Subject: New heavy robot arm for our catalogue

We sell industrial robots by catalogue to integrators, who use them for spot welding, handling and machine tending. We lack a floor-mounted six-axis arm for 120 kg at 2,701 mm reach, measured to the wrist centre. Please design one; we expect to sell 1,500 a year.

The load's centre may lie 250 mm ahead of the tool flange and 200 mm off its axis. From foot to flange the axes need ±185°, 135°, 288°, ±350°, ±125° and ±350° of travel, at 120, 115, 120, 190, 180 and 260°/s. Repeatability should be ±0.1 mm. The arm works three shifts, in moves of a few seconds with pauses between.

It bolts to our customers' floor plates: eight M24 on a 780 mm circle, in pairs 8° either side of the diagonals, and two 20 mm pins on 800 mm. Tools follow ISO 9409-1-125-6-M10, with a 63 H7 centring bore. Our existing cabinet supplies it: three 400 V servo outputs of 27 A (67 A peak), three of 7.5 A (18 A peak), and 24 V. The cabinet has safety-rated axis limits. Arm and cabinet together must satisfy ISO 10218-1.

Halls run from 10 to 45 °C, with dust and water jets, so we need IP65. The arm may weigh 1,250 kg at most. Customers move it with a fork truck whose tines are 100 x 40 mm. Our service partners want to change any motor on site within half a shift.

This is a mid-priced product: uptime sells it, but we won't pay for performance beyond these figures. We machine, weld, bend sheet, paint and assemble in house. Foundries, forges, moulders, gear cutters, heat treaters and makers of drives and hydraulics supply us regularly.

The designer's answer:

## What 120 kg does at full stretch

The load's centre lies √(465² + 200²) = 506 mm from the wrist centre, as I put the flange 215 mm ahead of it. At full stretch it is 2.371 + 0.506 = 2.88 m from the shoulder axis, so the payload alone asks 1,177 N × 2.88 m = 3,390 Nm. With the arm's own weight I estimate 8,450 Nm.

About the foot axis, the payload has 120 × 3.21² = 1,240 kg m². With the arm I estimate 2,220. A peak of 11,000 Nm then reaches 120°/s in 0.42 s, leaving out the motor's own inertia.

Repeatability sets the joints: 0.1 mm at 3 m is about 0.1 arcminute. I buy cycloidal reducers with preloaded main bearings for all six axes.

## Where the limbs and motors go

The shoulder stands 330 mm ahead of the foot axis. The link is 1,150 mm long; the wrist centre lies 1,220 mm ahead of the elbow and 115 mm above it. With the link at its 85° limit, the reach is 330 + 1,150 cos 5° + 1,225 = 2,701 mm.

| Choice | Taken | Alternative, and why it loses |
|---|---|---|
| Shoulder load | gas-hydraulic balance cylinder | More gearing: 8,450 Nm from a 32 Nm motor needs about 310:1, which leaves 87°/s |
| Balance spring | nitrogen in two 0.75 L accumulators | Steel coil: 11.9 kJ at 0.26 kJ/kg is 46 kg of wire alone |
| Elbow drive | motor and reducer on the elbow | Parallelogram rod: its dead centres lie 180° apart, and 288° is asked |
| A4 and A5 motors | behind the elbow, with long shafts | At the wrist: 23 kg more at 2.37 m, and cables through a joint that turns ±350° |
| Foot cables | through a hollow reducer | Outside: an exposed loop must follow 370° |

## Balancing the shoulder

The cylinder pulls on a lug 205 mm from the shoulder axis. With the link upright its line passes 17 mm from that axis, so it hardly turns the arm. At 85° forward the lever is 200 mm.

A 55 mm bore and 32 mm rod leave 1,572 mm². At 150 bar that gives 24 kN; at the estimated 226 bar after 225 mm of stroke, 36 kN. The cylinder then takes 7,100 Nm. Over all poses, laden or empty, I estimate that the drive keeps 5,300 Nm at most.

At 45 °C the pressure rises to 226 × 318/293 = 245 bar. A disc bursts at 315 bar, where the tube's bore sees 133 MPa.

## What each drive gives

| Axis | Static need (A2 and A3 estimated), Nm | Rated / peak, Nm | Ratio | Motor speed at full axis speed, rpm |
|---|---|---|---|---|
| A1 | none | 4,400 / 11,000 | 212 | 4,230 |
| A2 | 5,300 | 6,400 / 15,000 | 235 | 4,504 |
| A3 | 3,500 | 4,900 / 12,000 | 210 | 4,200 |
| A4 | 600 + wrist | 1,000 / 2,400 | 157 | 4,960 |
| A5 | 600 + wrist | 1,000 / 2,400 | 168 | 5,040 |
| A6 | 235 | 450 / 1,100 | 117 | 5,050 |

The main motors are wound for 4,500 rpm, the wrist motors for 5,200. Rated torque holds continuously only at low speed. The supplier must confirm the tilting capacity of the reducers' bearings.

## Three drives through one slim wrist

Two tubular shafts run from the elbow to 25:103 spur pairs. One wheel turns the A4 reducer. The other turns a 30 mm hollow shaft, which drives A5 through bevel gears. Inside it, a 12 mm shaft carries the drive of A6. The A6 motor sits inside the forearm, so no cable crosses A4.

The A4 pinion overhangs its needle bearing by 36 mm, to reach past the A5 wheel. I estimate 1,070 MPa on its flanks at peak, so both spur pairs are nitrided. They then bear about 1,000 for good, so their life under the peaks must be worked out.

## Stopping an axis that turns more than once

A fixed stop can't allow 370°. At A1 a dog pushes a pin along a slot of ±20.5°. Peak torque puts 11,000/0.272 = 40 kN on it, and 410 MPa in its 28 mm neck. The 45 mm shoulder pins take (15,000 + 5,300)/0.244 = 83 kN, 400 MPa at a 43 mm lever. Tempered 42CrMo4 of this size yields at 650. These stops hold the drives; they don't catch a full-speed crash.

## Materials and processes at 1,500 a year

| Pieces | Material | Process, and what it asks |
|---|---|---|
| Base, column, link arm, wrist body, swing housing | ductile iron | sand cast, cored, milled; draft and 3 mm stock |
| Arm and input housings | aluminium A356 | sand cast, milled; the arm housing heat treated to T6 |
| Spur gears, pins, tool flange | 42CrMo4 | turned, gears and pins from tempered bar; gear teeth finish-hobbed |
| Shaft sockets | 16MnCr5 | turned, broached, then case-hardened |
| Hollow and centre shafts | hardened shaft steel | sawn from ground stock |
| Cylinder body | S355 | turned, sawn and milled pieces, welded; bore honed afterwards |
| Rod eye | 42CrMo4 | forged in one with its stud |
| Gland, piston | cast iron | turned |
| Fork frames | S600MC | laser cut, bent |
| Brackets | S355 | laser cut |
| Flat covers | aluminium 5052-H32 | laser cut |
| Flat seals | foam, NBR | die or laser cut |

Casting gives the closed, tapering limbs in one piece, where a weldment needs many fitted plates. The forearm's 11 mm shell is about 7 dm³: 19 kg in aluminium, 50 kg in iron. The slim wrist stays iron, because aluminium of the same shape would bend over twice as far and disturb the bevel gears.

## Cables and sealing

Eight leads rise through a 70 mm bore at A1. Five of them continue with four resolver leads in a 36 mm hose up the link, and the nine fill 58 % of its bore. A board on the column reads all six resolvers, so one data cable reaches the cabinet. Lip seals, O-rings and a flat gasket close the gear rooms; foam closes the connector and resolver boxes.

## Assembly and service

The base stands on blocks, as the A1 output screws enter from beneath. Column, link and forearm follow, each with its reducer. The wrist is built on a bench and held by twenty M10 screws. The long shafts go in from behind, then their motors, the cylinder and the electrics.

Five motors come out from outside. The arm is first secured against its weight and the cylinder's pull, because each brake is in its motor. The A6 motor needs the wrist off; its leads have a slack loop for this.

## Check against the brief

- **Payload and offsets:** static torque met on A1, A2, A3 and A6 by the table. A4 and A5 have 400 Nm left for the wrist's weight, which is to be worked out; bearing capacity to be confirmed.
- **Reach:** met, 2,701 mm.
- **Travel:** met by the joint limits (A2 -50 to 85°, A3 -210 to 78°, the others as asked); the hose's run at both ends is to be tested.
- **Speeds:** met by gearing. A2 asks 4,504 rpm of a motor wound for 4,500; its winding makes 72 V per 1,000 rpm, so that takes 324 V of the drives' 400. When the whole wrist moves, A5's motor needs 5,170 rpm and A6's 5,120, of 5,200.
- **Three-shift duty:** to be tested. At full speed the main motors give only about 15 Nm continuously, so a typical cycle's effective torque must be worked out first, and the reducers' life with it.
- **Repeatability:** to be tested.
- **Mass:** met, 1,069 kg of 1,250.
- **Floor plate, tool flange:** met, with eight 26 mm holes on 780 mm and two of 20 on 800; six M10 on 125 mm and a 63 mm bore.
- **Cabinet outputs:** met for the wrist motors, at 7.4 A and 17.7 A peak. At 1.19 Nm/A the main motors take all of the 27 and 67 A, which their supplier must confirm. The 24 V supply's 6.3 A and the power connector's contacts are to be confirmed too.
- **IP65 and 10 to 45 °C:** sealing to be tested; even gas at 55 °C has 253 bar, below the disc's 315. The motors' torque in a 45 °C hall is to be confirmed.
- **ISO 10218-1:** to be assessed. It relies on the cabinet's axis limits: the A1 stop absorbs an estimated 1.6 of 4.9 kJ, which is 57 % of full speed. From full speed A1 needs 120 × 0.42/2 = 25° to stop, so the cabinet must be shown to brake that early.
- **Fork truck:** tines fit, with 110 mm between base and window edge. An even lift puts 2.6 kN on each frame and 166 MPa in its foot; uneven lifting is to be tested. If two frames carry everything, the foot sees 332 MPa. S355 yields at 355, which is too close, so the frames are of S600MC, which yields at 600 and takes the 20 mm bend.
- **Motor change:** to be timed; A6 is the slow one.
- **Volume:** processes suit 1,500 a year; capacity to be confirmed.
- **Price:** not costed.

Two more points stay open. The hose passes close to the lower accumulator when the link leans back; the gap must be worked out, and the rear bracket changed if it closes. The thick junction of the column's nose and foot is hard to feed in casting, so the foundry must plan feeders or chills there, and the first castings go to X-ray.

design.py (build123d, millimetres) builds the pieces and their assembly, and ends with product, the parts list, where each made piece names the folder of its shop programs. Its other words: bodies: what moves as one, the first standing still; joins: how the copies of a body hold; joints: a tree, each at 0 in the pose drawn; loops: pins that close a linkage; couples: gears, screws, belts and cables; followers: pushed along until they touch; springs: their two ends; cables: drawn only; order: each copy with the way it comes from, and how far; show: about six seconds of the product at work; stands: false if it is held, hung or bolted down; mounted: what a wall, door or bench holds; pushed: stays until it is moved on; yearly: how many are made in a year; spec: the ratings, loads, sizes and flows of such a product; drives: what moves each axis; tools: tool points with their payload; tolerances: datums, sizes and fits that matter, by piece. Part 1 of 5:

FILE: design.py
"""Six-axis industrial robot: 120 kg payload, 2,701 mm reach, hydropneumatic counterbalance on A2."""

import math
from bisect import bisect
from collections import defaultdict, namedtuple
from functools import cache
from itertools import accumulate

from build123d import *


# ---------------------------------------------------------------- axes
A2_X, A2_Z = 330, 645
LINK = 1150
ELBOW_RISE, FOREARM = 115, 1220
FLANGE_X, FLANGE_D = 215, 160
A2 = Vector(A2_X, 0, A2_Z)
A3 = A2 + (0, 0, LINK)
WRIST = A3 + (FOREARM, 0, ELBOW_RISE)
X, Y, Z = Vector(1, 0, 0), Vector(0, 1, 0), Vector(0, 0, 1)

# ---------------------------------------------------------------- shop standards
STOCK = 3  # machining allowance on castings
DRAFT = 2
LEAD = 0.5  # lead-in chamfer
BREAK = 0.4  # the programs break the rims of machined faces so much; edges on the cast skin are fettled by hand
SLIP, PILOT_PLAY = 0.04, 0.1  # play of a spigot in its bore: turned pieces, castings
TIGHT = 0.04  # interference of a pressed ring
SHRINK = 0.025  # interference of a gear that is put on warm
SQUEEZE, GROOVE_W = 0.2, 1.36  # of an O-ring and its groove, in cords
BUFFER_D, BUFFER_IN, BUFFER_OUT, BUFFER_BOSS = 45, 80, 66, 76  # the stop pins of A2 and A3
DOWEL = (8, 20)  # ISO 2338, half in each piece
DIAMOND_SHANK, DIAMOND_HEAD, DIAMOND_LAND, DIAMOND_WAIST = 8.02, 7.98, 1.6, 5.8  # the diamond pins in the wrist's reducers, of the same size: p6, f7
OIL_PLUG = (18, 1.5)  # DIN 906
PITCH = {3: 0.5, 4: 0.7, 5: 0.8, 6: 1, 8: 1.25, 10: 1.5, 12: 1.75, 16: 2, 20: 2.5}
CLEAR = {3: 3.4, 4: 4.5, 5: 5.5, 6: 6.6, 8: 9, 10: 11, 12: 13.5, 16: 17.5, 20: 22, 24: 26}
CAP_HEAD = {3: (5.5, 2.5), 4: (7, 3), 5: (8.5, 4), 6: (10, 5), 8: (13, 6), 10: (16, 8), 12: (18, 10), 16: (24, 14), 20: (30, 17)}  # ISO 4762: across, key

# ---------------------------------------------------------------- bought drives
# A reducer's output face is z = 0 and its case lies below. case: (diameter, from, to); ring: section of the main bearings; bolts: (thread, circle, count or angles).
Reducer = namedtuple("Reducer", "d ring bore case case_bolts out_bolts")
REDUCER = {
    1: Reducer(340, 16, 112, [(370, -112, -102), (440, -102, -9)], (12, 410, 24), (16, 280, 16)),
    2: Reducer(315, 20, 54, [(335, -125, -80), (395, -80, -35)], (16, 366, 16), (16, 230, 18)),
    3: Reducer(250, 16, 54, [(272, -118, -73), (325, -73, -35)], (12, 299, 16), (16, 176, 12)),
    4: Reducer(170, 12, 62, [(196, -72, -60), (238, -60, -8)], (10, 216, 20), (10, 120, 12)),
    5: Reducer(150, 11, 32, [(162, -72, -52), (196, -52, -27), (162, -27, -5)], (8, 180, 12), (10, 108, [way * a for way in (-1, 1) for a in range(44, 133, 22)])),
    6: Reducer(116, 9, 26, [(126, -52, -32), (159, -32, -12)], (6, 143, 12), (8, 82, 8)),
}
OUT_DOWELS = {5: (DOWEL[0], 108, [22]), 6: (DOWEL[0], 82, [0])}  # the pilot centres, a diamond pin clocks, and the screws carry the torque
OIL_WAYS = {1: (14, 200, [-90]), 5: (8, 56, (-90, 90))}  # through the carriers
# A motor's flange face is z = 0 and its shaft points up. Flanges to IEC 60072: FF215, FF130, FF100.
Motor = namedtuple("Motor", "square length cap flange pilot bolts shaft reach")
MAIN_MOTOR = Motor(180, 220, 55, 16, 180, (12, 215, 4), 32, 58)
WRIST_MOTOR = Motor(120, 235, 28, 12, 110, (8, 130, 4), 15, 50)
A6_MOTOR = Motor(96, 165, 24, 10, 80, (6, 100, 4), 14, 23)


# ---------------------------------------------------------------- sketches, turned bodies and holes
def spot(origin, axis, x=None):
    """A place whose z points along axis."""
    return Plane(origin, x_dir=x or (Y if abs(Vector(axis).X) > 0.99 else Y.cross(Vector(axis)) if abs(Vector(axis).X) > 0.01 else X), z_dir=axis).location


def polar(r, degrees):
    return r * math.cos(math.radians(degrees)), r * math.sin(math.radians(degrees))


def side(xz, y):
    """The point of the side view xz at depth y."""
    return Vector(xz[0], y, xz[1])


def bolt_circle(place, bolts, z=0):
    """Places on a bolt circle, half a step off the x axis."""
    _, circle, count = bolts
    angles = [(k + 0.5) * 360 / count for k in range(count)] if isinstance(count, int) else count
    return [place * Pos(*polar(circle / 2, a), z) for a in angles]


def outline(corners):
    """A sketch through corners (x, y) or (x, y, radius)."""
    with BuildSketch() as sketch:
        with BuildLine():
            Polyline(*dict.fromkeys(tuple(c[:2]) for c in corners), close=True)
        make_face()
        for x, y, radius in (c for c in corners if len(c) > 2):
            fillet(sketch.vertices().sort_by_distance((x, y, 0))[0], radius)
    face = sketch.face()
    return face if face.normal_at().Z > 0 else -face


def turned(corners, place=Location()):
    """The body that the half section (radius, z) sweeps about the z axis of place."""
    return place * Solid.revolve(Plane.XZ * outline(corners), 360, Axis.Z)


def rod(d, z0, z1, place=Location()):
    return place * Pos(0, 0, z0) * Solid.make_cylinder(d / 2, z1 - z0)


def boss(d, height, place, edge=3, draft=DRAFT):
    """A drafted boss whose top, d across, lies at place."""
    return turned([(0, 0), (d / 2, 0, edge), (d / 2 + height * math.tan(math.radians(draft)), -height), (0, -height)], place)


def prism(face, z0, z1, place=Location()):
    return place * Solid.extrude(Pos(0, 0, z0) * face, (0, 0, z1 - z0))


def roof(ridge, out):
    """What is taken off an end face, so that it draws both ways along y."""
    return prism(outline([(-200, -5), (0, 0), (200, -5), (200, 30), (-200, 30)]), -300, 300, Plane(ridge, x_dir=Y, z_dir=Y.cross(out)).location)


def oblong(w, h, r, x=0, y=0):
    return [(x + i * w / 2, y + j * h / 2, r) for i, j in ((-1, -1), (1, -1), (1, 1), (-1, 1))]


def tapered(low, z0, high, z1, place=Location()):
    """A drafted body between two outlines."""
    return place * Solid.make_loft([Pos(0, 0, z) * outline(c).outer_wire() for c, z in ((low, z0), (high, z1))], True)


def steps(*lands, inside=False, lead=LEAD):
    """The contour (radius, z) of lands (diameter, from, to), with a lead-in on each edge that stands out."""
    way, points = -1 if inside else 1, []
    for k, (d, z0, z1) in enumerate(lands):
        before, after = (not 0 <= j < len(lands) or way * (d - lands[j][0]) > 3 * lead for j in (k - 1, k + 1))
        points += [(d / 2 - way * lead, z0), (d / 2, z0 + lead)] if before else [(d / 2, z0)]
        points += [(d / 2, z1 - lead), (d / 2 - way * lead, z1)] if after else [(d / 2, z1)]
    return points


def bores(*lands, lead=LEAD):
    return steps(*lands, inside=True, lead=lead)


def blind_bore(d, depth, place):
    """A flat-bottomed seat with its lead-in."""
    return turned([(0, -depth), *bores((d, -depth - LEAD, 0))[1:], (0, 0)], place)


def half_section(outer, inner=None):
    """The sketch that a turned piece is revolved from."""
    return Plane.XZ * outline(outer + (inner or [(0, outer[0][1]), (0, outer[-1][1])])[::-1])


def ring(d, bore, z0, z1, lead=0.3):
    return steps((d, z0, z1), lead=lead), bores((bore, z0, z1), lead=lead)


# A hole runs from its place down that place's z. kind: drill, flat (counterbore, spot face), ream or tap; above: metal that may stand over the place.
Drilling = namedtuple("Drilling", "place kind d depth pitch above")


def drilled(places, d, depth, kind="drill", above=0):
    return [Drilling(p, kind, d, depth, 0, above) for p in places]


def tapped(places, m, depth, pitch=None, above=0):
    return [Drilling(p, "tap", m, depth, pitch or PITCH[m], above) for p in places]


def dowelled(places, dowel=DOWEL):
    return drilled(places, dowel[0], dowel[1] / 2 + 1, "ream")


def plugged(places, depth, above=4):
    return tapped(places, OIL_PLUG[0], depth, OIL_PLUG[1], above)


def tooling(places, depth):
    """Holes for the screws of a milling fixture, sunk below a face that is machined."""
    return [*drilled(places, 8, depth, above=8), *drilled(places, 24, 7, above=8)]


def pilot_drill(hole):
    """Diameter and full-diameter depth of the drill that opens a hole."""
    return {"tap": (hole.d - hole.pitch, hole.depth + 2 * hole.pitch), "ream": (hole.d - 0.25, hole.depth + 1)}.get(hole.kind, (hole.d, hole.depth))


@cache
def hole_body(hole):
    (d, depth), r = pilot_drill(hole), hole.d / 2
    core = [(d / 2, -hole.depth), (d / 2, -depth)] if d < hole.d else []
    return turned([(0, hole.above), (r, hole.above), (r, -hole.depth), *core, (0, -depth - 0.3 * d * (hole.kind != "flat"))])


def hole_bodies(holes):
    return [h.place * hole_body(h._replace(place=None)) for h in holes]


def tooth_corners(module, count, thin=0.0, angle=20, depths=(-1.25, 1)):
    """Flanks of involute teeth, each from root to tip or back; thin comes off the tooth's thickness; depths: root and tip from the pitch circle, in modules."""
    pitch_r, flanks = module * count / 2, []
    base, (root, tip) = pitch_r * math.cos(math.radians(angle)), (pitch_r + depth * module for depth in depths)
    roll = lambda r: math.tan(a := math.acos(min(base / r, 1))) - a
    half = lambda r: math.degrees((math.pi * module / 2 - thin) / (2 * pitch_r) + roll(pitch_r) - roll(r))
    radii = [root + (tip - root) * k / 4 for k in range(5)]
    for k in range(count):
        flanks += [[polar(r, k * 360 / count - half(r)) for r in radii], [polar(r, k * 360 / count + half(r)) for r in radii[::-1]]]
    return flanks


def teeth(*form):
    flanks = tooth_corners(*form)
    return Face(Wire([e for a, b in zip(flanks, flanks[1:] + flanks[:1]) for e in (Edge.make_spline([Vector(p) for p in a]), Edge.make_line(a[-1], b[0]))]))


# ---------------------------------------------------------------- sculpted bodies
def oval(x, y0, y1, z0, z1, n):
    """The outline across X at x, parted at z = 0. n: 2 an ellipse, 6 nearly square. Both halves lean in by the draft."""
    y, half, edges = (y0 + y1) / 2, (y1 - y0) / 2, []
    for high in (z1, z0):
        lean = math.tan(math.radians(1.5)) * abs(high)
        turns = [k * math.pi / 400 for k in range(401)]
        rise = [abs(math.sin(t)) ** (2 / n) if 0 < k < 400 else 0 for k, t in enumerate(turns)]
        fine = [Vector(x, y + (half - lean * r) * math.copysign(abs(math.cos(t)) ** (2 / n), math.cos(t)), high * r) for t, r in zip(turns, rise)]
        run = [0, *accumulate((b - a).length for a, b in zip(fine, fine[1:]))]
        marks = [(bisect(run, s := run[-1] * k / 12) - 1, s) for k in range(1, 12)]
        points = [fine[0], *(fine[i] + (fine[i + 1] - fine[i]) * ((s - run[i]) / (run[i + 1] - run[i])) for i, s in marks), fine[-1]]
        ways = [Vector(0, -lean, way * high).normalized() * (run[-1] / 12) for way in (1, -1)]
        edges.append(Edge.make_spline(points, ways, parameters=list(range(13)), scale=False))
    return Wire(edges)


FACETS = [(0, 0), (0.025, 0.6), (0.32, 1), (0.76, 0.97), (0.975, 0.58), (1, 0)]  # half of the link arm's section, as parts of its depth and half width


def faceted(x, y0, y1, z0, z1, blend):
    """An eight-sided outline across X at x, whose corners are blended over that part of each side."""
    edges = []
    for high in (z1, z0):
        corners = [Vector(x, y0 + (y1 - y0) * u, high * v) for u, v in FACETS]
        last = corners[0]
        for a, b, c in zip(corners, corners[1:], corners[2:]):
            start, end = b + (a - b) * blend, b + (c - b) * blend
            edges += [Edge.make_line(last, start), Edge.make_bezier(start, b, end)]
            last = end
        edges.append(Edge.make_line(last, corners[-1]))
    return Wire(edges)


def even(rows, count):
    """Rows at even steps, on curves that pass through the given ones and never overshoot them."""
    gaps = [math.hypot(b[0] - a[0], max(abs(v - u) for u, v in zip(a[1:5], b[1:5]))) for a, b in zip(rows, rows[1:])]
    rates = [[(v - u) / h for u, v in zip(a, b)] for a, b, h in zip(rows, rows[1:], gaps)]
    slopes = [rates[0], *([2 * p * q / (p + q) if p * q > 0 else 0 for p, q in zip(a, b)] for a, b in zip(rates, rates[1:])), rates[-1]]
    for i in range(count):
        s, k = i * sum(gaps) / (count - 1), 0
        while k < len(gaps) - 1 and s > gaps[k]:
            s, k = s - gaps[k], k + 1
        t, h = s / gaps[k], gaps[k]
        yield [(1 + 2 * t) * (1 - t) ** 2 * a + t * (1 - t) ** 2 * h * p + t * t * (3 - 2 * t) * b + t * t * (t - 1) * h * q for a, b, p, q in zip(rows[k], rows[k + 1], slopes[k], slopes[k + 1])]


def body(rows, at=Plane.XZ, section=oval, count=20):
    """A smooth solid through rows (along, from, to, behind the parting, before it, fullness)."""
    return Solid.make_loft([at * section(*row) for row in even(rows, count)])


# ---------------------------------------------------------------- zeroing
# Each axis has a cartridge on one link and a notch on the other, in line as drawn. The probe pushes the cartridge's sprung pin out and finds the notch's deepest point.
GAUGE_PIN, GAUGE_GAP = 20, 22  # from the cartridge's shoulder to the tip at rest, and to the other link
HOLDER, HOLDER_T = (75, 35, 20), 10  # an angle: foot, upright, width
HOLDER_GAUGE = spot((HOLDER_T, 25, 0), X)
HOLDER_FEET = [spot((x, 0, 0), Y) for x in (50, 66)]
HOLDER_HOLES = [*tapped([HOLDER_GAUGE], 8, HOLDER_T + 3), *drilled([p * Pos(0, 0, HOLDER_T) for p in HOLDER_FEET], CLEAR[6], HOLDER_T + 1)]
HOLDER_FLAT = (100, 20)  # milled on a round rim


def notch(gauge):
    return drilled([gauge * Pos(0, 0, -GAUGE_GAP)], 6, 0.5, above=2)


def holder_at(corner, back, out):
    return Plane(corner, x_dir=back, z_dir=Vector(back).cross(Vector(out))).location


def holder_seat(holder):
    """The place of the flat's floor, behind the holder's foot."""
    return holder * spot((HOLDER[0] + 2, HOLDER_FLAT[1] / 2, 0), -X, Z)


def holder_flat(holder):
    return prism(outline(oblong(*HOLDER_FLAT, 8)), 0, HOLDER[0], holder_seat(holder))


def make_gauge_holder():
    with BuildPart() as holder:
        with BuildSketch():
            Rectangle(HOLDER[0], HOLDER_T, align=Align.MIN)
            Rectangle(HOLDER_T, HOLDER[1], align=Align.MIN)
        extrude(amount=HOLDER[2] / 2, both=True)
        add(hole_bodies(HOLDER_HOLES), mode=Mode.SUBTRACT)
    return holder.part


# ---------------------------------------------------------------- base
FOOTPRINT, FOOT_R, FOOT_H, FOOT_RELIEF = 754, 438, 25, 8
BASE_TOP, BASE_CEILING, BASE_FRONT = 238, 205, FOOTPRINT / 2 - 1
A1_OUT = spot((0, 0, BASE_TOP - 5), -Z)
BOX_X, BOX_W, BOX_TOP_W, BOX_H, BOX_WALL = -492, 316, 300, 308, 14
DOG_WAY_R = 298  # the A1 stop dog passes between the gear ring and the box
PANEL_AT = spot((BOX_X, 0, 158), -X, -Y)
PANEL_WINDOW = oblong(236, 232, 20)
PANEL_SCREWS = [(x, y) for x in (-136, 0, 136) for y in (-133, 0, 133) if x or y]
FRAME_X, FRAME_SEAT, FRAME_HOLE_X, FRAME_HOLES_Y = 195, 38, 142, (310, 350)
FRAME_PAD = (164, 331, 84, 88)  # x, y, length, width
QUARTERS = [(1, 1), (-1, -1), (1, -1), (-1, 1)]
FRAME_SCREWS = [Pos(i * FRAME_HOLE_X, j * y, FRAME_SEAT) for i, j in QUARTERS for y in FRAME_HOLES_Y]
ANCHORS = bolt_circle(Pos(0, 0, FOOT_H - 2), (24, 780, [q + a for q in (45, 135, 225, 315) for a in (-8, 8)]))  # mounting face S780: eight M24 bolts, two pins
ANCHOR_SPOT = 46
GUIDE_SCREWS = [polar(r, 180 + way * a) for r, a in ((345, 6), (322, 24)) for way in (-1, 1)]
GUIDE_DOWEL, GUIDE_DOWELS, GUIDE_T = (12, 24), [polar(345, 180 + a) for a in (-15, 15)], 15  # ISO 2338
A1_HOLDER = holder_at((*polar(235, 152), BOX_H + GUIDE_T), polar(1, 152), Z)
A1_DRAIN, A1_SUMP = spot((0, 191, 217), Y), Pos(bolt_circle(A1_OUT, OIL_WAYS[1])[0].position)  # under the reducer's oil way
HARNESS_WAY, HARNESS_SEAL_AT = (200, 140, 30, 0, -56), PANEL_AT * Pos(0, 0, -200)
TUBE_D, TUBE_SEAL = 80, (100, 80, 10)
BOX_DEPTH = 178
BASE_EARTH = PANEL_AT * Pos(-60, 40, -BOX_DEPTH)  # in the wall behind the panel, left bare of paint
BASE_HOLES = [
    *drilled(ANCHORS, CLEAR[24], FOOT_H - 1.9, "flat"),
    *drilled([p * Pos(0, 0, 3) for p in ANCHORS], ANCHOR_SPOT, 3, "flat"),
    *drilled(bolt_circle(Pos(0, 0, FOOT_H), (20, 800, (45, 225))), 20, FOOT_H + 1, "ream"),
    *drilled(bolt_circle(Pos(A1_OUT.position), REDUCER[1].out_bolts), CLEAR[16], 38),
    *drilled(bolt_circle(spot((0, 0, BASE_CEILING - STOCK), -Z), REDUCER[1].out_bolts), 28, STOCK, "flat", 3),
    *tapped(FRAME_SCREWS, 12, 22),
    *tapped([Pos(x, y, BOX_H) for x, y in GUIDE_SCREWS], 10, 20),
    *dowelled([Pos(x, y, BOX_H) for x, y in GUIDE_DOWELS], GUIDE_DOWEL),
    *tapped([PANEL_AT * Pos(x, y) for x, y in PANEL_SCREWS], 6, 13),
    *drilled([A1_SUMP], 14, A1_SUMP.position.Z - A1_DRAIN.position.Z),
    *drilled([A1_DRAIN], 14, A1_DRAIN.position.Y - A1_SUMP.position.Y + 4, above=4),
    *plugged([A1_DRAIN], 14),
    *tapped([BASE_EARTH], 8, 17),
]


@cache
def base_blank():
    """The base as it leaves the sand, without its core."""
    with BuildPart() as blank:
        with BuildSketch(Plane.XY.offset(FOOT_RELIEF)) as plan:
            Circle(FOOT_R)
            Rectangle(FOOTPRINT, FOOTPRINT, mode=Mode.INTERSECT)
            fillet(plan.vertices(), 40)
        extrude(amount=FOOT_H - FOOT_RELIEF, taper=4)
        fillet(blank.edges().group_by(Axis.Z)[-1], 4)
        with BuildSketch(Plane.XY.offset(FOOT_RELIEF)):
            add(plan.sketch_local)
            Rectangle(270, 2 * FOOT_R, mode=Mode.SUBTRACT)
            Rectangle(2 * FOOT_R, 270, mode=Mode.SUBTRACT)
        extrude(amount=-FOOT_RELIEF - STOCK, taper=4)
        add(turned([(0, 12), (350, 12), (296, 48, 120), (229, 133, 200), (193, 208, 40), (190, BASE_TOP + STOCK), (0, BASE_TOP + STOCK)]))
        with BuildPart() as box:
            add(tapered(oblong(380, BOX_W, 8, BOX_X + 175), FOOT_RELIEF, oblong(364, BOX_TOP_W, 8, BOX_X + 175), BOX_H + STOCK))
            add(boss(2 * DOG_WAY_R, 100, spot((0, 0, 222), -Z), 8), mode=Mode.SUBTRACT)
        x, y, w, h = FRAME_PAD
        add([tapered(oblong(w + 4, h - 2, 10, i * x, j * y), 15, oblong(w, h - 6, 8, i * x, j * y), FRAME_SEAT + STOCK) for i, j in QUARTERS])
    return blank.part


@cache
def base_core():
    """The room under the cone and in the box, and the panel's seat."""
    with BuildPart() as core:
        add(turned([(0, -40), (288, -40), (290, FOOT_RELIEF), (289, 34, 14), (215, 128, 180), (179, BASE_CEILING - STOCK, 12), (0, BASE_CEILING - STOCK)]))
        add(boss(TUBE_D, 90, Pos(0, 0, BASE_TOP + 40)))
        add(prism(outline(oblong(BOX_TOP_W - 2 * BOX_WALL, 262, 14, 0, -5)), -BOX_DEPTH, -22, PANEL_AT))
        add(prism(outline(oblong(*HARNESS_WAY)), -380, -170, PANEL_AT))
        add(prism(outline(PANEL_WINDOW), -30, 5, PANEL_AT))
        add(tapered(oblong(100, BOX_W + 40, 4, BOX_X - 50), FOOT_RELIEF, oblong(88, BOX_W + 20, 4, BOX_X - 44), BOX_H + 12))
    return core.part


def make_base():
    with BuildPart() as base:
        add(base_blank())
        add(base_core(), mode=Mode.SUBTRACT)
        split(bisect_by=Plane.XY, keep=Keep.TOP)
        split(bisect_by=Plane.XY.offset(BOX_H), keep=Keep.BOTTOM)
        split(bisect_by=Plane.YZ.offset(BASE_FRONT), keep=Keep.BOTTOM)
        seat, floor = A1_OUT.position.Z, A1_OUT.position.Z - TUBE_SEAL[2]
        revolve(half_section([(TUBE_D / 2 + 6, 190), (TUBE_D / 2 + 6, floor), *bores((TUBE_SEAL[0], floor - LEAD, seat), (REDUCER[1].d, seat, BASE_TOP))[1:], (205, BASE_TOP), (205, 250)]), mode=Mode.SUBTRACT)
        x, y, w, h = FRAME_PAD
        with BuildSketch(Plane.XY.offset(FRAME_SEAT)):
            with Locations([(i * x, j * y) for i, j in QUARTERS]):
                RectangleRounded(w + 8, h + 4, 10)
        extrude(amount=40, mode=Mode.SUBTRACT)
        add(hole_bodies(BASE_HOLES), mode=Mode.SUBTRACT)
    return base.part


# ---------------------------------------------------------------- rotating column
COLUMN_FOOT = A1_OUT.position.Z - REDUCER[1].case[-1][1]
COLUMN_ROWS = [(-515, 540, 648, -25, 150, 4), (-440, 490, 660, -95, 155, 4.5), (-300, 408, 666, -176, 150, 5), (-150, 350, 668, -192, 138, 5), (0, 345, 668, -185, 95, 5),
               (70, 347, 668, -168, 52, 4.5), (135, 352, 668, -135, 16, 4), (250, 385, 660, -80, 12, 3.5), (400, 455, 640, -45, 10, 3)]
CHEEK_ROWS = [(-60, 600, 655, -60, 8, 3), (30, 560, 714, -85, 12, 3.5), (130, 520, 782, -92, 14, 4), (230, 500, 827, -85, 14, 4.5), (330, 500, 839, -55, 12, 4.5)]
NOSE_ROOM_ROWS = [(30, 420, 625, -105, 55, 4), (85, 412, 615, -90, 52, 4), (140, 408, 560, -66, 36, 3.5), (235, 412, 500, -22, 26, 3)]
COLUMN_POCKETS = [(oblong(120, 76, 36, -474, 590), -34, 126), (oblong(90, 120, 25, 70, 630), -58, -14)]  # in the tail and behind the cheek
A2_OUT = spot(A2 - Y * 100, -Y)
A2_SEAT = A2_OUT * Pos(0, 0, REDUCER[2].case[-1][1])
CHEEK_R, CHEEK_BACK, CHEEK_STEP_D = 204, 62, 276
A2_MOTOR_AT = spot(A2 + Y * 100, -Y)
TUB_FLOOR = 405
TUB_LOW, TUB_HIGH = [(-256, -108, 25), (-120, -104, 80), (62, -34, 20), (85, 135, 30), (-60, 162, 80), (-256, 156, 25)], [(-298, -126, 30), (-120, -112, 80), (58, -34, 20), (40, 148, 30), (-60, 168, 80), (-298, 158, 30)]
CENTRE_GEAR_R, A1_PINION_R = 125, 26
A1_MOTOR_ANGLE, PEDESTAL_WALL = 163, 10  # the wall stands all round the pilot, whose O-ring shuts the gear chamber
A1_MOTOR_AT = spot((*polar(CENTRE_GEAR_R + A1_PINION_R, A1_MOTOR_ANGLE), 455), -Z)
PEDESTAL_D = MAIN_MOTOR.pilot + 2 * PEDESTAL_WALL
PEDESTAL_FACE = (PEDESTAL_D + 6, PEDESTAL_D + 6)
PIN_D = 45
TAIL, TAIL_R, TAIL_FACE, TAIL_PIN_D, TAIL_PIN_DEPTH = (-495, 592), 64, -205, PIN_D - TIGHT, 71
TAIL_LOCK = spot(side(TAIL, -152) - Z * 59, -Z)  # its screw stands in a groove of the pressed pin
RDC_AT = Pos(-398, -12, 668)
RDC_FEET = [(x, y) for x in (-30, 30) for y in (-25, 25)]
HOSE_WINDOW = (0, 560)  # the harness leaves through the far wall
BUFFER_R, BUFFER_ANGLES, BUFFER_SEAT, BUFFER_BACK = 244, (41, -152), -45, 55
A2_BUFFERS = [spot(A2 + side(polar(BUFFER_R, a), BUFFER_SEAT), -Y) for a in BUFFER_ANGLES]
BUFFER_VENT = A2_BUFFERS[1] * Pos(0, 0, -BUFFER_IN)
FRONT_BRACKET_AT, REAR_BRACKET_AT, BRACKET_HOLES = spot((-15, -228, 410), -Y), spot((-300, -165, 488), -Y), (-18, 18)
TUBE_FLANGE, TUBE_BOLTS = 102, (5, 92, (0, 95, 230))
TUBE_LEAD_IN = (1.5, 2.6)  # 30 degrees, for the O-ring of the cable tube: a side, deep
COLUMN_TOOLING = [spot((*polar(205, a), COLUMN_FOOT), -Z) for a in (75, 105, -60, -30)]  # holes for the milling fixture
TUB_HOLES = [spot((150, y, 460), Y * y) for y in (-20, 135)]  # for the milling fixture
TUB_DRAIN = spot((-20, 186, TUB_FLOOR + 5.5), Y)  # level with the floor, below the cable tube's lip
TAIL_HOLES = [spot((x, y * 160, 525), Y * y) for y in (-1, 1) for x in (-404, -380, -356)]
# The drill enters and leaves the slanting far wall at flat bosses, whose tops lie so far down each hole
WALL_BOSS, WALL_FLATS = (20, 20), list(zip([*TAIL_HOLES[3:], TUB_HOLES[1]], [(35, 66), (19, 50), (3, 34), (0, 45)]))
A1_LEVEL_PLUGS = [spot((*polar(221, a), 364), (*polar(1, a), 0), Z) for a in (90, -90)]  # at this level the spur gears dip 8 deep
A1_FILLER = spot((*polar(165, -45), 405), (*polar(0.6, -45), 1))
COLUMN_PLUGS = [*A1_LEVEL_PLUGS, A1_FILLER, *(spot(A2 + (0, CHEEK_BACK, z), Y) for z in (-150, 150))]
COLUMN_FIXTURE = [*tooling(COLUMN_TOOLING, 56), *drilled(TAIL_HOLES, 8, 68), *drilled(TUB_HOLES, 8, 48),
                  *drilled([A2_BUFFERS[0] * Pos(0, 0, BUFFER_SEAT - BUFFER_BACK) * Rot(180, 0, 0)], 8, 50)]
CHEEK_PAD = spot(A2 + (0, 18, CHEEK_R + 2), Z)  # the vent of the A2 gear chamber stands on it
A2_VENT = CHEEK_PAD * Pos(0, 10)  # its way opens into the chamber behind the reducer's pilot
A2_HOLDER = holder_at(A2 + side(polar(CHEEK_R - 3, -45), -58), Y, side(polar(1, -45), 0))
A2_CASE_SCREWS = bolt_circle(spot(A2 + Y * CHEEK_BACK, Y), REDUCER[2].case_bolts)
COLUMN_HOLES = [
    *tapped(bolt_circle(spot((0, 0, COLUMN_FOOT), -Z), REDUCER[1].case_bolts), 12, 23),
    *drilled(A2_CASE_SCREWS, CLEAR[16], 84),
    *tapped([p for at in (A1_MOTOR_AT, A2_MOTOR_AT) for p in bolt_circle(at * Rot(180, 0, 0), MAIN_MOTOR.bolts)], 12, 17),
    *tapped(bolt_circle(Pos(0, 0, TUB_FLOOR - 2), TUBE_BOLTS), 5, 13),
    *tapped([RDC_AT * Pos(x, y) for x, y in RDC_FEET], 5, 10),
    *drilled([at * Pos(0, 0, STOCK) for at in A2_BUFFERS], 50, STOCK, "flat", 6),
    *drilled([BUFFER_VENT], 8, 24),
    *tapped([at * Pos(x, 0) for at in (FRONT_BRACKET_AT, REAR_BRACKET_AT) for x in BRACKET_HOLES], 8, 16),
    *plugged(COLUMN_PLUGS, 46),
    *drilled([TUB_DRAIN], 10, 44, above=4),
    *tapped([TAIL_LOCK], 10, 43, above=2),
    *drilled([A2_VENT], 5, 46, above=1),
    *tapped([A2_VENT], 10, 12, 1, 1),
    *tapped([A2_HOLDER * p for p in HOLDER_FEET], 6, 12),
    *notch(A1_HOLDER * HOLDER_GAUGE),
]


@cache
def column_blank():
    """The column as it leaves the sand, without its core."""
    with BuildPart() as blank:
        add(body(COLUMN_ROWS, count=26))
        add(body(CHEEK_ROWS, count=12))
        add(boss(2 * CHEEK_R - 12, 160, spot(A2 + Y * (CHEEK_BACK - 4), -Y), 6, 12), mode=Mode.SUBTRACT)
        near, far, motor = A2_SEAT.position.Y - STOCK, CHEEK_BACK + STOCK, A2_MOTOR_AT.position.Y + STOCK
        add(turned([(0, near), (CHEEK_R - 1, near, 5), (CHEEK_R, 0), (CHEEK_R - 3, far, 6), (132, far, 5), (128, motor, 4), (0, motor)], spot(A2, Y, -Z)))
        add(turned([(0, COLUMN_FOOT - 16), (222, COLUMN_FOOT - STOCK), (224, 376, 14), (180, 396, 60), (100, 445), (0, 450)]))
        add(turned([(0, TAIL_FACE - STOCK), (TAIL_R - 6, TAIL_FACE - STOCK, 5), (TAIL_R, 0), (TAIL_R - 2, 62, 28), (0, 62)], spot(side(TAIL, 0), Y)))
        r = BUFFER_BOSS / 2 + 3
        lug = lambda lean: [(180, lean - 76, 4), (BUFFER_R + r - lean, lean - r + 6, r - 8), (BUFFER_R + r - lean, r - 6 - lean, r - 8), (180, 76 - lean, 4)]
        add([tapered(lug(0), 0, lug(abs(y) / 25), -y, spot(A2, -Y) * Rot(0, 0, BUFFER_ANGLES[0])) for y in (near, BUFFER_BACK)])
        add([boss(BUFFER_BOSS, height, at * Pos(0, 0, STOCK), 4) for at, height in zip(A2_BUFFERS, (30, 48))])
        for at, length in ((FRONT_BRACKET_AT, 190), (REAR_BRACKET_AT, 45)):
            add(tapered(oblong(64 + length / 5, 26 + length / 5, 12), -length, oblong(64, 26, 11), 0, at))
        add([boss(*WALL_BOSS, at * Pos(0, 0, -outer), 2) for at, (outer, _) in WALL_FLATS])
        add(tapered(oblong(104, 72, 6), -14, oblong(88, 68, 6), 0, CHEEK_PAD))
        add(tapered(oblong(130, 124, 30), -14, oblong(96, 84, 16), STOCK, RDC_AT))
    return blank.part


@cache
def column_core():
    """The tub round the A1 motor, the hollow tail and the A1 gear chamber."""
    with BuildPart() as core:
        add(tapered(TUB_LOW, TUB_FLOOR, TUB_HIGH, 780))
        fillet(core.edges().group_by(Axis.Z)[0], 8)
        add(body([(-445, 512, 644, -72, 136, 4), (-340, 450, 648, -140, 134, 4.5), (-240, 420, 650, -146, 100, 4.5)], count=6))
        x, y, z = A1_MOTOR_AT.position
        square = MAIN_MOTOR.square
        add(tapered(oblong(square + 4, square + 4, 20, x, y), TUB_FLOOR - 5, oblong(square, square, 18, x, y), z + STOCK), mode=Mode.SUBTRACT)
        add(boss(PEDESTAL_D, z + STOCK - TUB_FLOOR + 5, Pos(x, y, z + STOCK), 2, 1.5), mode=Mode.SUBTRACT)
        add(turned([(0, 360), (35, 360), (38, 410, 10), (86, 425, 8), (87, z + 10), (0, z + 10)], Pos(x, y)))
        add(turned([(0, 280), (180, 286), (182, 374, 6), (37, 374, 4), (37, 420), (0, 420)]))
        add(boss(120, 120, spot(side(HOSE_WINDOW, 235), Y)))
        add(body(NOSE_ROOM_ROWS, Plane.XZ.offset(-40), count=8) - rod(2 * CHEEK_R + 22, -100, 200, spot(A2, Y))
            - boss(BUFFER_BOSS, 80, spot(A2 + side(polar(BUFFER_R, BUFFER_ANGLES[1]), BUFFER_BACK), Y), 6))
        add([prism(outline(corners), y0, y1, spot((0, 0, 0), -Y)) for corners, y0, y1 in COLUMN_POCKETS])
        add([boss(*WALL_BOSS, at * Pos(0, 0, -inner) * Rot(180, 0, 0), 2) for at, (_, inner) in WALL_FLATS], mode=Mode.SUBTRACT)
    return core.part


@cache
def shoulder_core():
    """The A2 gear chamber."""
    return turned([(0, -60), (162, -60), (164, 0), (163, 36, 6), (87, 36, 6), (84, 140), (0, 140)], spot(A2, Y))


def make_column():
    with BuildPart() as column:
        add(column_blank())
        add([column_core(), shoulder_core()], mode=Mode.SUBTRACT)
        foot, floor = COLUMN_FOOT, TUB_FLOOR - 2
        revolve(half_section([(235, foot - 15), (235, foot), *bores((REDUCER[1].case[0][0], foot, foot + 12), (TUBE_D, foot + 12, floor))[:-2],
                              (TUBE_D / 2, floor - TUBE_LEAD_IN[1]), (TUBE_D / 2 + TUBE_LEAD_IN[0], floor), (TUBE_FLANGE / 2 + 1, floor), (TUBE_FLANGE / 2 + 1, floor + 10)]), mode=Mode.SUBTRACT)
        add(turned([(0, -47), *bores((REDUCER[2].case[0][0], -47 - LEAD, 0))[1:], (CHEEK_R + 2, 0), (CHEEK_R + 2, 30), (0, 30)], A2_SEAT), mode=Mode.SUBTRACT)
        add(turned([(CHEEK_STEP_D / 2, 0), (CHEEK_R, 0), (CHEEK_R, 28), (CHEEK_STEP_D / 2, 28)], spot(A2 + Y * CHEEK_BACK, Y)), mode=Mode.SUBTRACT)
        add(turned([(0, -8), (135, -8), (135, 0), *bores((MAIN_MOTOR.pilot, 0, 8))[:-1], (0, 7.5)], A2_MOTOR_AT), mode=Mode.SUBTRACT)
        add(prism(outline(oblong(*PEDESTAL_FACE, 10)), -8, 0, A1_MOTOR_AT), mode=Mode.SUBTRACT)
        add(turned([(0, 0), *bores((MAIN_MOTOR.pilot, 0, 8))[:-1], (0, 7.5)], A1_MOTOR_AT), mode=Mode.SUBTRACT)
        add(turned([(0, -TAIL_PIN_DEPTH), *bores((TAIL_PIN_D, -TAIL_PIN_DEPTH - LEAD, 0))[1:], (70, 0), (70, 8), (0, 8)], spot(side(TAIL, TAIL_FACE), -Y)), mode=Mode.SUBTRACT)
        add(prism(outline(oblong(116, 104, 10)), 0, 8, RDC_AT), mode=Mode.SUBTRACT)
        add([holder_flat(A2_HOLDER), *(blind_bore(BUFFER_D, BUFFER_IN, at) for at in A2_BUFFERS)], mode=Mode.SUBTRACT)
        add(hole_bodies(COLUMN_HOLES + COLUMN_FIXTURE), mode=Mode.SUBTRACT)
    return column.part


# ---------------------------------------------------------------- link arm (origin on A2)
LINK_PLANE = Plane(origin=(0, 0, 0), x_dir=Z, z_dir=X)
HEAD_R, DISC_R, DISC_FACE, LINK_WALL = 168, 206, -145, 12
# Rows: height, inner side, outer side, rear, front, blend.
LINK_ROWS = [(-100, 104, 345, -285, 160, 0.2), (0, 102, 368, -294, 184, 0.2), (90, 102, 386, -254, 190, 0.2), (160, 108, 394, -196, 178, 0.2), (240, 132, 396, -162, 168, 0.2), (330, 156, 393, -152, 160, 0.2),
             (620, 162, 372, -143, 140, 0.2), (880, 162, 349, -135, 130, 0.2), (1010, 162, 338, -145, 141, 0.2), (1090, 161, 324, -162, 160, 0.2),
             *[(LINK + z, 160, 306 - z * 0.42, -w, w, 0.2) for w, z in (polar(HEAD_R, a) for a in (0, 14, 28, 42, 56, 70, 83))]]
LINK_ROOM_ROWS = [(-110, 148, 328, -130, 142, 0.3), (0, 148, 355, -135, 170, 0.3), (90, 148, 373, -160, 176, 0.3), (170, 149, 382, -165, 163, 0.3), (250, 154, 383, -137, 148, 0.3),
                  *[(z, y0 + LINK_WALL, y1 - LINK_WALL, x0 + LINK_WALL, x1 - LINK_WALL, 0.3) for z, y0, y1, x0, x1, _ in LINK_ROWS[5:8]], (970, 186, 329, -110, 110, 0.3), (1060, 228, 313, -84, 84, 0.3)]
LEVER, LUG_R = 205, 84  # the counterbalance pulls this far behind A2
BALANCER_Y, LUG_SLOT, LUG_FACE, PIN_END = -250, 56, -320, -200
LUG_BOSS, LUG_RELIEF, LUG_FLOAT = 58, 3, 0.5  # a boss on each cheek is faced with the pin bore; between them the rod eye floats so far each way
LUG_AT = spot((-LEVER, BALANCER_Y, 0), -Y)
KEEPER_AT = spot((-LEVER, LUG_FACE, 0), -Y) * Rot(0, 0, 36)
KEEPER, KEEPER_HOLES = (108, 50), (-39, -13, 13, 39)
NOSE_ANGLE, NOSE_R = 142, 262  # the nose meets a buffer about 2 degrees past each end of A2's range
CORNER_LUG = [(90, -170), (140, -205, 6), (172, -205, 4), (172, -95), (120, -120)]  # carries the notch of A2
LINK_EARTH = spot((0, DISC_FACE + 1.2, -72), -Y)
A3_OUT = spot(A3 - Y * 185, -Y)
A3_HOLDER = holder_at((0, -150, -163.5), Y, -Z)  # under the arm's hub
LINK_FOOT, LINK_HEAD = spot((0, A2_OUT.position.Y, 0), Y), spot((0, A3_OUT.position.Y, LINK), Y)
SKIRT = 32  # each end reaches this far over its reducer's output
RECESS_AT, RECESS_R = spot((0, -224, LINK), -Y), 116
COVER_BOLTS, HEAD_CLAMP = (5, 214, (90, 210, 330)), (38, 18)
LINK_PADS = [(spot((0, -356, 890), -Y), 56), (spot((0, -402, 195), -Y), 46)]  # seats for a dress pack: place, height
LINK_BOSSES = [spot((x, y, z), -Y) for z, y, w in ((625, -368, 82), (473, -379, 86)) for x in (-w, w)]
BOSS_BLEND, BLEND_ANGLES = (34, 17), (125, 55, 55, 125)  # each boss runs out in an oval that points at the middle of the four
A3_OUT_SCREWS = bolt_circle(RECESS_AT, REDUCER[3].out_bolts, -17)
LINK_TOOLING = [spot(side(polar(142, a), LINK_FOOT.position.Y), Y) for a in (-145, -110, -70, -35)]  # holes for the milling fixture
HEAD_TOOLING = [at * Pos(0, z) for at in (LINK_HEAD, RECESS_AT) for z in (-48, 48)]
LINK_FIXTURE = [*tooling(LINK_TOOLING, 50), *tooling(HEAD_TOOLING, 21)]
LINK_HOLES = [
    *tapped(bolt_circle(LINK_FOOT, REDUCER[2].out_bolts), 16, 28),
    *drilled(A3_OUT_SCREWS, CLEAR[16], 24),
    *drilled(bolt_circle(RECESS_AT, REDUCER[3].out_bolts), 26, 17, "flat"),
    *tapped(bolt_circle(RECESS_AT, COVER_BOLTS), 5, 11),
    *tapped([RECESS_AT * Pos(*HEAD_CLAMP)], 8, 12),
    *tapped([KEEPER_AT * Pos(x, 0) for x in KEEPER_HOLES[::3]], 8, 17),
    *tapped([at * Pos(x, 0) for at, _ in LINK_PADS for x in (-16, 16)], 8, 10, above=1),
    *tapped(LINK_BOSSES, 10, 8, above=3),
    *tapped([LINK_EARTH], 6, 13),
    *notch(Pos(-A2) * A2_HOLDER * HOLDER_GAUGE),
    *notch(Pos(A3 - A2) * A3_HOLDER * HOLDER_GAUGE),
]


@cache
def link_blank():
    """The link arm as it leaves the sand, without its cores."""
    with BuildPart() as blank:
        add(body(LINK_ROWS, LINK_PLANE, faceted, 44))
        with BuildSketch(Plane.XZ):  # the hood's lower edge and the round of the lug
            add(outline([(-330, 60), (-330, -150), (240, -150), (240, 30), (150, -62, 50), (10, -26, 200), (-150, -22), (-LEVER, 0)]))
            with Locations((-LEVER, 0)):
                Circle(LUG_R, mode=Mode.SUBTRACT)
        extrude(amount=450, mode=Mode.SUBTRACT)
        rim, back = SKIRT + STOCK, DISC_FACE - LINK_FOOT.position.Y
        add(turned([(0, rim + 10), (DISC_R, rim), (DISC_R, back + 4, 14), (0, back)], LINK_FOOT * Rot(0, 0, 90)))
        add(turned([(0, rim + 9), (HEAD_R - 4, rim), (HEAD_R - 4, -12, 10), (0, -20)], LINK_HEAD * Rot(0, 0, 90)))
        add(prism(outline([(170, -26), (NOSE_R, -22, 10), (NOSE_R, 22, 10), (170, 26)]), 70, 106, spot((0, 0, 0), -Y) * Rot(0, 0, NOSE_ANGLE)))
        add(prism(outline(CORNER_LUG), 70, 106, spot((0, 0, 0), -Y)))
        add([tapered(oblong(150, high + 12, 12), -16, oblong(136, high, 8), 0, at) for at, high in LINK_PADS])
        for at, angle in zip(LINK_BOSSES, BLEND_ANGLES):
            with BuildSketch(Plane(at).offset(-16)):
                Ellipse(*BOSS_BLEND, rotation=angle)
            with BuildSketch(Plane(at)):
                Ellipse(14, 11, rotation=angle)
            loft()
    return blank.part


@cache
def link_core():
    """The cable way from the hood to the teardrop recess, and the slot of the lug."""
    with BuildPart() as core:
        add(body(LINK_ROOM_ROWS, LINK_PLANE, faceted, 24))
        for height, r, tip in ((STOCK, RECESS_R + 1, 84), (150, RECESS_R + 14, 118)):
            with BuildSketch(Plane(RECESS_AT).offset(height)):
                lean = math.degrees(math.asin((r - 42) / tip))
                (x0, y0), (x1, y1) = polar(r, -lean), polar(42, -lean)
                with BuildLine():
                    ThreePointArc((x0, y0), (0, r), (-x0, y0))
                    Line((-x0, y0), (-x1, y1 - tip))
                    ThreePointArc((-x1, y1 - tip), (0, -tip - 42), (x1, y1 - tip))
                    Line((x1, y1 - tip), (x0, y0))
                make_face()
        loft()
        slot = outline([(-120, 150), (-10, 112, 20), (58, 20, 40), (85, -130), (-120, -130)])
        add(prism(outline(oblong(110, 96, 35, -160, 38)), 150, 188, spot((0, 0, 0), -Y)))
        add(prism(slot, -LUG_SLOT / 2 - LUG_RELIEF, LUG_SLOT / 2 + LUG_RELIEF, LUG_AT))
        add([boss(LUG_BOSS, STOCK + LUG_RELIEF + 1, LUG_AT * Rot(turn, 0, 0) * Pos(0, 0, STOCK - LUG_SLOT / 2), 2, 5) for turn in (0, 180)], mode=Mode.SUBTRACT)
    return core.part


def link_seat_cores():
    return [turned([(0, STOCK), (r.d / 2 - STOCK, STOCK, 3), (r.d / 2 - STOCK, 80), (0, 86)], at) for r, at in ((REDUCER[2], LINK_FOOT), (REDUCER[3], LINK_HEAD))]


def make_link_arm():
    with BuildPart() as link:
        add(link_blank())
        add(link_core(), mode=Mode.SUBTRACT)
        for reducer, at, r in ((REDUCER[2], LINK_FOOT, DISC_R), (REDUCER[3], LINK_HEAD, HEAD_R)):
            add(turned([(0, 0), *bores((reducer.d, -LEAD, SKIRT))[1:], (r + 4, SKIRT), (r + 4, 50), (0, 50)], at), mode=Mode.SUBTRACT)
        add(rod(2 * RECESS_R, 0, 8, RECESS_AT), mode=Mode.SUBTRACT)
        with BuildSketch(Plane(KEEPER_AT)):
            SlotOverall(KEEPER[0] + 4, KEEPER[1] + 4)
        extrude(amount=70, mode=Mode.SUBTRACT)
        add(blind_bore(PIN_D, PIN_END - LUG_FACE + 2, KEEPER_AT), mode=Mode.SUBTRACT)
        add(rod(LUG_BOSS + 4, -LUG_SLOT / 2, LUG_SLOT / 2, LUG_AT), mode=Mode.SUBTRACT)
        add(hole_bodies(LINK_HOLES + LINK_FIXTURE), mode=Mode.SUBTRACT)
    return link.part


# ---------------------------------------------------------------- arm housing (origin on A3)
ARM_BACK, ARM_FRONT, ARM_SPIGOT = -165, 680, 198
WRIST_PLAY = 0.2  # of the wrist's spigot in the arm: it takes up the scatter of the dowel beside it
ARM_ROWS = [(ARM_BACK - 6.5, 88, 238, -134, 134, 6), (-90, 60, 232, -130, 130, 5), (40, 20, 226, -120, 120, 4), (200, 2, 225, -116, 116, 3), (400, -1, 229, -117, 117, 2.3), (560, -7, 237, -122, 122, 2.05), (ARM_FRONT + 6.5, -9, 239, -124, 124, 2.05)]
ARM_ROOM_ROWS = [(ARM_BACK + 24, 94, 224, -120, 120, 5.5), *[(x, z0 + 11, z1 - 11, y0 + 11, y1 - 11, n) for x, z0, z1, y0, y1, n in ARM_ROWS[1:6]], (ARM_FRONT - 42, 4, 226, -111, 111, 2.05)]
SHAFT_Y, SHAFT_Z = 64, 48  # the connecting shafts, from the forearm's axis
ARM_SEAT = spot((0, A3_OUT.position.Y - REDUCER[3].case[-1][1], 0), -Y)
ARM_FACE = spot((ARM_FRONT, 0, ELBOW_RISE), X)
WRIST_BOLTS, WRIST_DOWEL = (6, REDUCER[4].case_bolts[1], (36, 144, 216, 324)), (DOWEL[0], REDUCER[4].case_bolts[1], [0])  # the screws keep the wrist shut when it is off the arm, the dowel clocks it on the arm
A3_MOTOR_AT = spot((0, -30, 0), -Y)
REAR_MOTORS_AT = [spot((ARM_BACK, y, ELBOW_RISE + SHAFT_Z), X) for y in (-SHAFT_Y, SHAFT_Y)]
ARM_PADS = [Pos(x, 0, 262) for x in (-128, 235)]  # seats for a supplementary load
A3_BUFFER = spot(side(polar(286, 24), -148), -Y)
BUFFER_PAD, BUFFER_PAD_AT = (160, 40), A3_BUFFER * Pos(0, 0, -63) * Rot(180, 0, 0)  # inside, it spreads the stop's moment from the boss into the wall
HOSE_PORT, LEAD_PORT, PORT_D = spot((350, -122, 120), -Y), spot((250, 122, 85), Y), 44
ARM_PLUGS = [spot(side(polar(164, a), -64), side(polar(1, a), 0)) for a in (-67.5, 180)]  # oil
ARM_BOSSES = [spot((x, -92, 24), -Y) for x in (332, 650)]  # for a dress pack
ARM_FIXTURE = drilled([p for p in bolt_circle(spot((0, -24, 0), Y), REDUCER[3].case_bolts) if p.position.Z < -50], 8, 70)  # six of the holes go through, for the milling fixture
ARM_HOLES = [
    *tapped(bolt_circle(ARM_SEAT, REDUCER[3].case_bolts), 12, 36),  # 30 engaged in A356-T6 strip at 118 kN; the screw breaks at 103
    *tapped(bolt_circle(A3_MOTOR_AT * Rot(180, 0, 0), MAIN_MOTOR.bolts), 12, 22),
    *tapped([p for at in REAR_MOTORS_AT for p in bolt_circle(at * Rot(180, 0, 0), WRIST_MOTOR.bolts)], 8, 20),
    *tapped(bolt_circle(ARM_FACE, REDUCER[4].case_bolts), 10, 32),
    *tapped([at * Pos(0, y) for at in ARM_PADS for y in (-30, 30)], 10, 18),
    *drilled([HOSE_PORT], PORT_D, 40, "flat"),
    *drilled([LEAD_PORT], PORT_D, 30, "flat"),
    *plugged(ARM_PLUGS, 38),
    *tapped([A3_HOLDER * p for p in HOLDER_FEET], 6, 12),
    *tapped(ARM_BOSSES, 8, 14),
    *dowelled(bolt_circle(ARM_FACE, WRIST_DOWEL)),
]


@cache
def arm_blank():
    """The arm housing as it leaves the sand, without its core."""
    with BuildPart() as blank:
        add(body(ARM_ROWS, count=22))
        add([roof((ARM_BACK - 6, 0, 0), -X), roof((ARM_FRONT + 6, 0, 0), X)], mode=Mode.SUBTRACT)
        seat = ARM_SEAT.position.Y - STOCK
        add(boss(350, 40, spot((0, seat + 1, 0), Y), 3, 25), mode=Mode.SUBTRACT)
        add(turned([(0, seat), (164, seat), (166, -24, 10), (0, -24)], spot((0, 0, 0), Y, Z)))
        for at in ARM_PADS:
            with BuildSketch(Plane(at)):
                Ellipse(27, 56)
            extrude(amount=-50)
        add([boss(60, 20, at, 3, 15) for at in (HOSE_PORT, LEAD_PORT)])
        add(boss(BUFFER_BOSS + 4, 48, A3_BUFFER * Pos(0, 0, STOCK), 3, 10))
        add([boss(22, 52, at, 2) for at in ARM_BOSSES])
    return blank.part

@cache
def arm_core():
    """The room for the connecting shafts and the A6 motor."""
    with BuildPart() as core:
        add(body(ARM_ROOM_ROWS, count=18))
        add(turned([(0, -140), (186, -140), (186, -103), (166, -100), (163, -83), (146, -80), (145, 140), (0, 140)], spot((0, 0, 0), Y, -Z)), mode=Mode.SUBTRACT)
        add(boss(BUFFER_BOSS, 80, A3_BUFFER * Pos(0, 0, -BUFFER_IN - 6) * Rot(180, 0, 0)), mode=Mode.SUBTRACT)
        add(boss(*BUFFER_PAD, BUFFER_PAD_AT, 10, 50), mode=Mode.SUBTRACT)
        add(prism(outline(oblong(22, 120, 4, 0, -60)), -BUFFER_IN, 0, A3_BUFFER), mode=Mode.SUBTRACT)  # the rib under the buffer's boss
        add(rod(LINE_SHAFT_D + 8, -60, 60, spot((A3_BUFFER.position.X, -SHAFT_Y, ELBOW_RISE + SHAFT_Z), X)))  # the A4 shaft passes the boss
        add(rod(BUFFER_D - 2 * STOCK, -BUFFER_IN - 12, 45, A3_BUFFER))
        add(rod(ARM_SPIGOT - 2 * STOCK, -60, 70, ARM_FACE))
        add([rod(WRIST_MOTOR.pilot - 2 * STOCK, -60, 40, at) for at in REAR_MOTORS_AT])
    return core.part


@cache
def elbow_core():
    """The A3 gear chamber and the pocket of its motor."""
    seat = A3_MOTOR_AT.position.Y + STOCK
    return turned([(0, -150), (131, -150), (133, -63, 3), (87, -63), (87, seat), (130, seat, 3), (135, 0), (132, 170), (0, 170)], spot((0, 0, 0), Y, -Z))


def make_arm_housing():
    with BuildPart() as arm:
        add(arm_blank())
        add(arm_core(), mode=Mode.SUBTRACT)
        add(elbow_core(), mode=Mode.SUBTRACT)
        split(bisect_by=Plane.YZ.offset(ARM_BACK), keep=Keep.TOP)
        add(turned([(0, -7), *bores((ARM_SPIGOT, -7.5, 0))[1:], (140, 0), (140, 10), (0, 10)], ARM_FACE), mode=Mode.SUBTRACT)
        add(turned([(0, -47), *bores((REDUCER[3].case[0][0], -47.5, 0))[1:], (171, 0), (171, 10), (0, 10)], ARM_SEAT), mode=Mode.SUBTRACT)
        add(turned([(0, -8), (126, -8), (126, 0), *bores((MAIN_MOTOR.pilot, 0, 8))[:-1], (0, 7.5)], A3_MOTOR_AT), mode=Mode.SUBTRACT)
        add([turned([(0, 0), *bores((WRIST_MOTOR.pilot, 0, 8))[:-1], (0, 7.5)], at) for at in REAR_MOTORS_AT], mode=Mode.SUBTRACT)
        add([rod(BUFFER_BOSS + 10, 0, 8, A3_BUFFER), blind_bore(BUFFER_D, BUFFER_IN, A3_BUFFER), holder_flat(A3_HOLDER)], mode=Mode.SUBTRACT)
        add(hole_bodies(ARM_HOLES + ARM_FIXTURE), mode=Mode.SUBTRACT)
    return arm.part


# ---------------------------------------------------------------- wrist input housing (z along the forearm, from the arm's face)
INPUT_AT = Pos(A3) * ARM_FACE
INPUT_L, INPUT_FLOOR, INPUT_SPIGOT = 130, 78, 5
SUMP_D, SUMP_FLOOR, FLOOR_BOSS, SUMP_EDGE, FLOOR_POCKET = 180, 26, 70, 15, (76, 48)  # the floor is cored out below the pinion shafts and between them
PINION_PLACES = [Pos(y, SHAFT_Z, INPUT_FLOOR) for y in (-SHAFT_Y, SHAFT_Y)]
PINION_SEAL, PINION_SEAT, PINION_LEAD = (26, 15, 7), 12 - INPUT_FLOOR, 0.3
BEARING_6002, PINION_BEARING = (32, 15, 9), (34, 22, 16)  # a ball bearing locates each pinion shaft, and an NKI 22/16 carries it close behind the teeth
PINION_BORE = [(20, PINION_SEAT - 20, PINION_SEAT - 10), (PINION_SEAL[0], PINION_SEAT - 10, PINION_SEAT),
               (BEARING_6002[0], PINION_SEAT, -PINION_BEARING[2] - 1), (PINION_BEARING[0] - TIGHT / 4, -PINION_BEARING[2] - 1, 0)]
PINION_KEEPERS = [Pos(y * 1.1, SHAFT_Z - 23, INPUT_FLOOR) for y in (-SHAFT_Y, SHAFT_Y)]
INPUT_PLUGS = [spot((0, y * 120, INPUT_FLOOR + 12), Y * y) for y in (-1, 1)]  # oil
FLOOR_BEARING, COUPLING_WAY, HUB_ROOM = (47, 30, 9), 50, (54, 6)  # 61906 behind the A5 wheel
FLOOR_SEAT = (FLOOR_BEARING[0], INPUT_FLOOR - HUB_ROOM[1] - FLOOR_BEARING[2] - 2, INPUT_FLOOR - HUB_ROOM[1])  # J6: the bearing is held on its shaft, and can shift here
INPUT_HOLES = [
    *drilled(bolt_circle(Pos(0, 0, INPUT_L), REDUCER[4].case_bolts), CLEAR[10], INPUT_L / 2 + 1),
    *drilled(bolt_circle(Rot(180, 0, 0), REDUCER[4].case_bolts), CLEAR[10], INPUT_L / 2 + 1),
    *tapped(bolt_circle(Rot(180, 0, 0), A6_MOTOR.bolts, INPUT_SPIGOT), 6, 17),
    *tapped(PINION_KEEPERS, 5, 12),
    *plugged(INPUT_PLUGS, 28),
    *tapped(bolt_circle(Pos(0, 0, INPUT_L), WRIST_BOLTS), 6, 21),
    *dowelled([p for at in (Pos(0, 0, INPUT_L), Rot(180, 0, 0)) for p in bolt_circle(at, WRIST_DOWEL)]),
]


def input_blank():
    return turned([(0, -INPUT_SPIGOT - STOCK), (124.5, -INPUT_SPIGOT - STOCK), (122, 95, 200), (118, INPUT_L + STOCK), (0, INPUT_L + STOCK)])


def input_core():
    top = INPUT_FLOOR + STOCK
    with BuildPart() as core:
        with BuildSketch(Plane.XY.offset(top)) as sumps:
            Circle(SUMP_D / 2)
            Circle(FLOOR_BOSS / 2, mode=Mode.SUBTRACT)
            split(bisect_by=Plane.XZ.offset(-SUMP_EDGE))
            with Locations((0, FLOOR_BOSS / 2)):
                Rectangle(*FLOOR_POCKET, align=(Align.CENTER, Align.MIN))
            fillet(sumps.vertices().filter_by(lambda corner: corner.Y > SUMP_EDGE - 1), 9)
            Circle(FLOOR_BEARING[0] / 2 - STOCK)
            with Locations((-SHAFT_Y, SHAFT_Z), (SHAFT_Y, SHAFT_Z)):
                Circle(BEARING_6002[0] / 2 - STOCK)
        extrude(amount=SUMP_FLOOR - top, taper=DRAFT)
        fillet(core.edges().group_by(Axis.Z)[0], 4)
        add(turned([(0, top), (95, top, 4), (95, INPUT_L + STOCK), (93, INPUT_L + 50), (0, INPUT_L + 50)]))
    return core.part


def make_input_housing():
    with BuildPart() as housing:
        add(input_blank())
        add(input_core(), mode=Mode.SUBTRACT)
        spigot = (ARM_SPIGOT - WRIST_PLAY) / 2
        add(turned([(0, -12), (130, -12), (130, 0), (spigot, 0), (spigot, LEAD - INPUT_SPIGOT), (spigot - LEAD, -INPUT_SPIGOT), (0, -INPUT_SPIGOT)]), mode=Mode.SUBTRACT)
        room = bores((A6_MOTOR.pilot, -INPUT_SPIGOT, 0), (COUPLING_WAY, 0, FLOOR_SEAT[1]), FLOOR_SEAT, (HUB_ROOM[0], FLOOR_SEAT[2], INPUT_FLOOR), (REDUCER[4].case[0][0], INPUT_FLOOR, INPUT_L))
        revolve(half_section([*room, (130, INPUT_L), (130, INPUT_L + 10)]), mode=Mode.SUBTRACT)
        add([turned([(0, PINION_BORE[0][1]), *bores(*PINION_BORE, lead=PINION_LEAD), (0, 0)], at) for at in PINION_PLACES], mode=Mode.SUBTRACT)
        add(hole_bodies(INPUT_HOLES), mode=Mode.SUBTRACT)
    return housing.part


# ---------------------------------------------------------------- wrist body (origin at the wrist centre)
A4_OUT = INPUT_AT * Pos(0, 0, INPUT_L - REDUCER[4].case[-1][1])
BODY_SEAT = spot((A4_OUT.position.X - WRIST.X, 0, 0), -X)
TONGUE_R, TONGUE_Y, TONGUE_BORE = 66, 48, 82
NECK_ROWS = [(-361, -93, 93, -93, 93, 2.05), (-335, -91, 91, -91, 91, 2.05), (-300, -82, 82, -78, 78, 2.2), (-245, -66, 66, -58, 58, 2.8), (-160, -52, 52, -47, 47, 3.6), (-90, -50, 50, -46, 46, 4), (-20, -50, 50, -46, 46, 4)]
SHAFT_BEARING, SHAFT_WAY = (55, 30, 13), 46  # two 6006 carry the hollow shaft
SHAFT_SEATS = [BODY_SEAT, spot((-60, 0, 0), X)]
NECK_SEAL, NECK_SEAL_DEPTH = (50, 30, 7), 21  # behind each of them a lip seal keeps its oil out of the neck
TONGUE_CAP, TONGUE_FRONT, CAP_BORE_L = (65, 10), spot((TONGUE_R, 0, 0), X), 44  # the front seat is bored, and the shafts go in, through the tongue
TONGUE_CAP_AT = TONGUE_FRONT * Pos(0, 0, -22)
TONGUE_PLUGS = [spot((0, -4, z * (TONGUE_R - 1)), Z * z) for z in (-1, 1)]  # oil of A5 and the bevels
A4_GAUGE, A5_GAUGE = spot((-336, REDUCER[4].case_bolts[1] / 2, 0), X), spot((-130, 72, 0), -X)
SUPPORT_BEARING = (58, 45, 7)  # 61809, behind a lip seal of the same sizes
A5_OUT = spot((0, TONGUE_Y, 0), -Y)
A5_BUFFERS = [spot((-105, 0, z * 48), Z * z) for z in (-1, 1)]
BODY_HOLES = [
    *tapped(bolt_circle(BODY_SEAT, REDUCER[4].out_bolts), 10, 22),
    *tapped(bolt_circle(A5_OUT * Rot(180, 0, 0), REDUCER[5].out_bolts), 10, 22),
    *drilled([at * Pos(0, 0, 3) for at in A5_BUFFERS], 20, 3, "flat"),
    *tapped(A5_BUFFERS, 5, 6.5),
    *dowelled([p * Rot(180, 0, 0) for p in bolt_circle(A5_OUT, OUT_DOWELS[5])]),
    *plugged(TONGUE_PLUGS, 30, 2),
    *tapped([A4_GAUGE, A5_GAUGE], 8, 15, above=1),
]
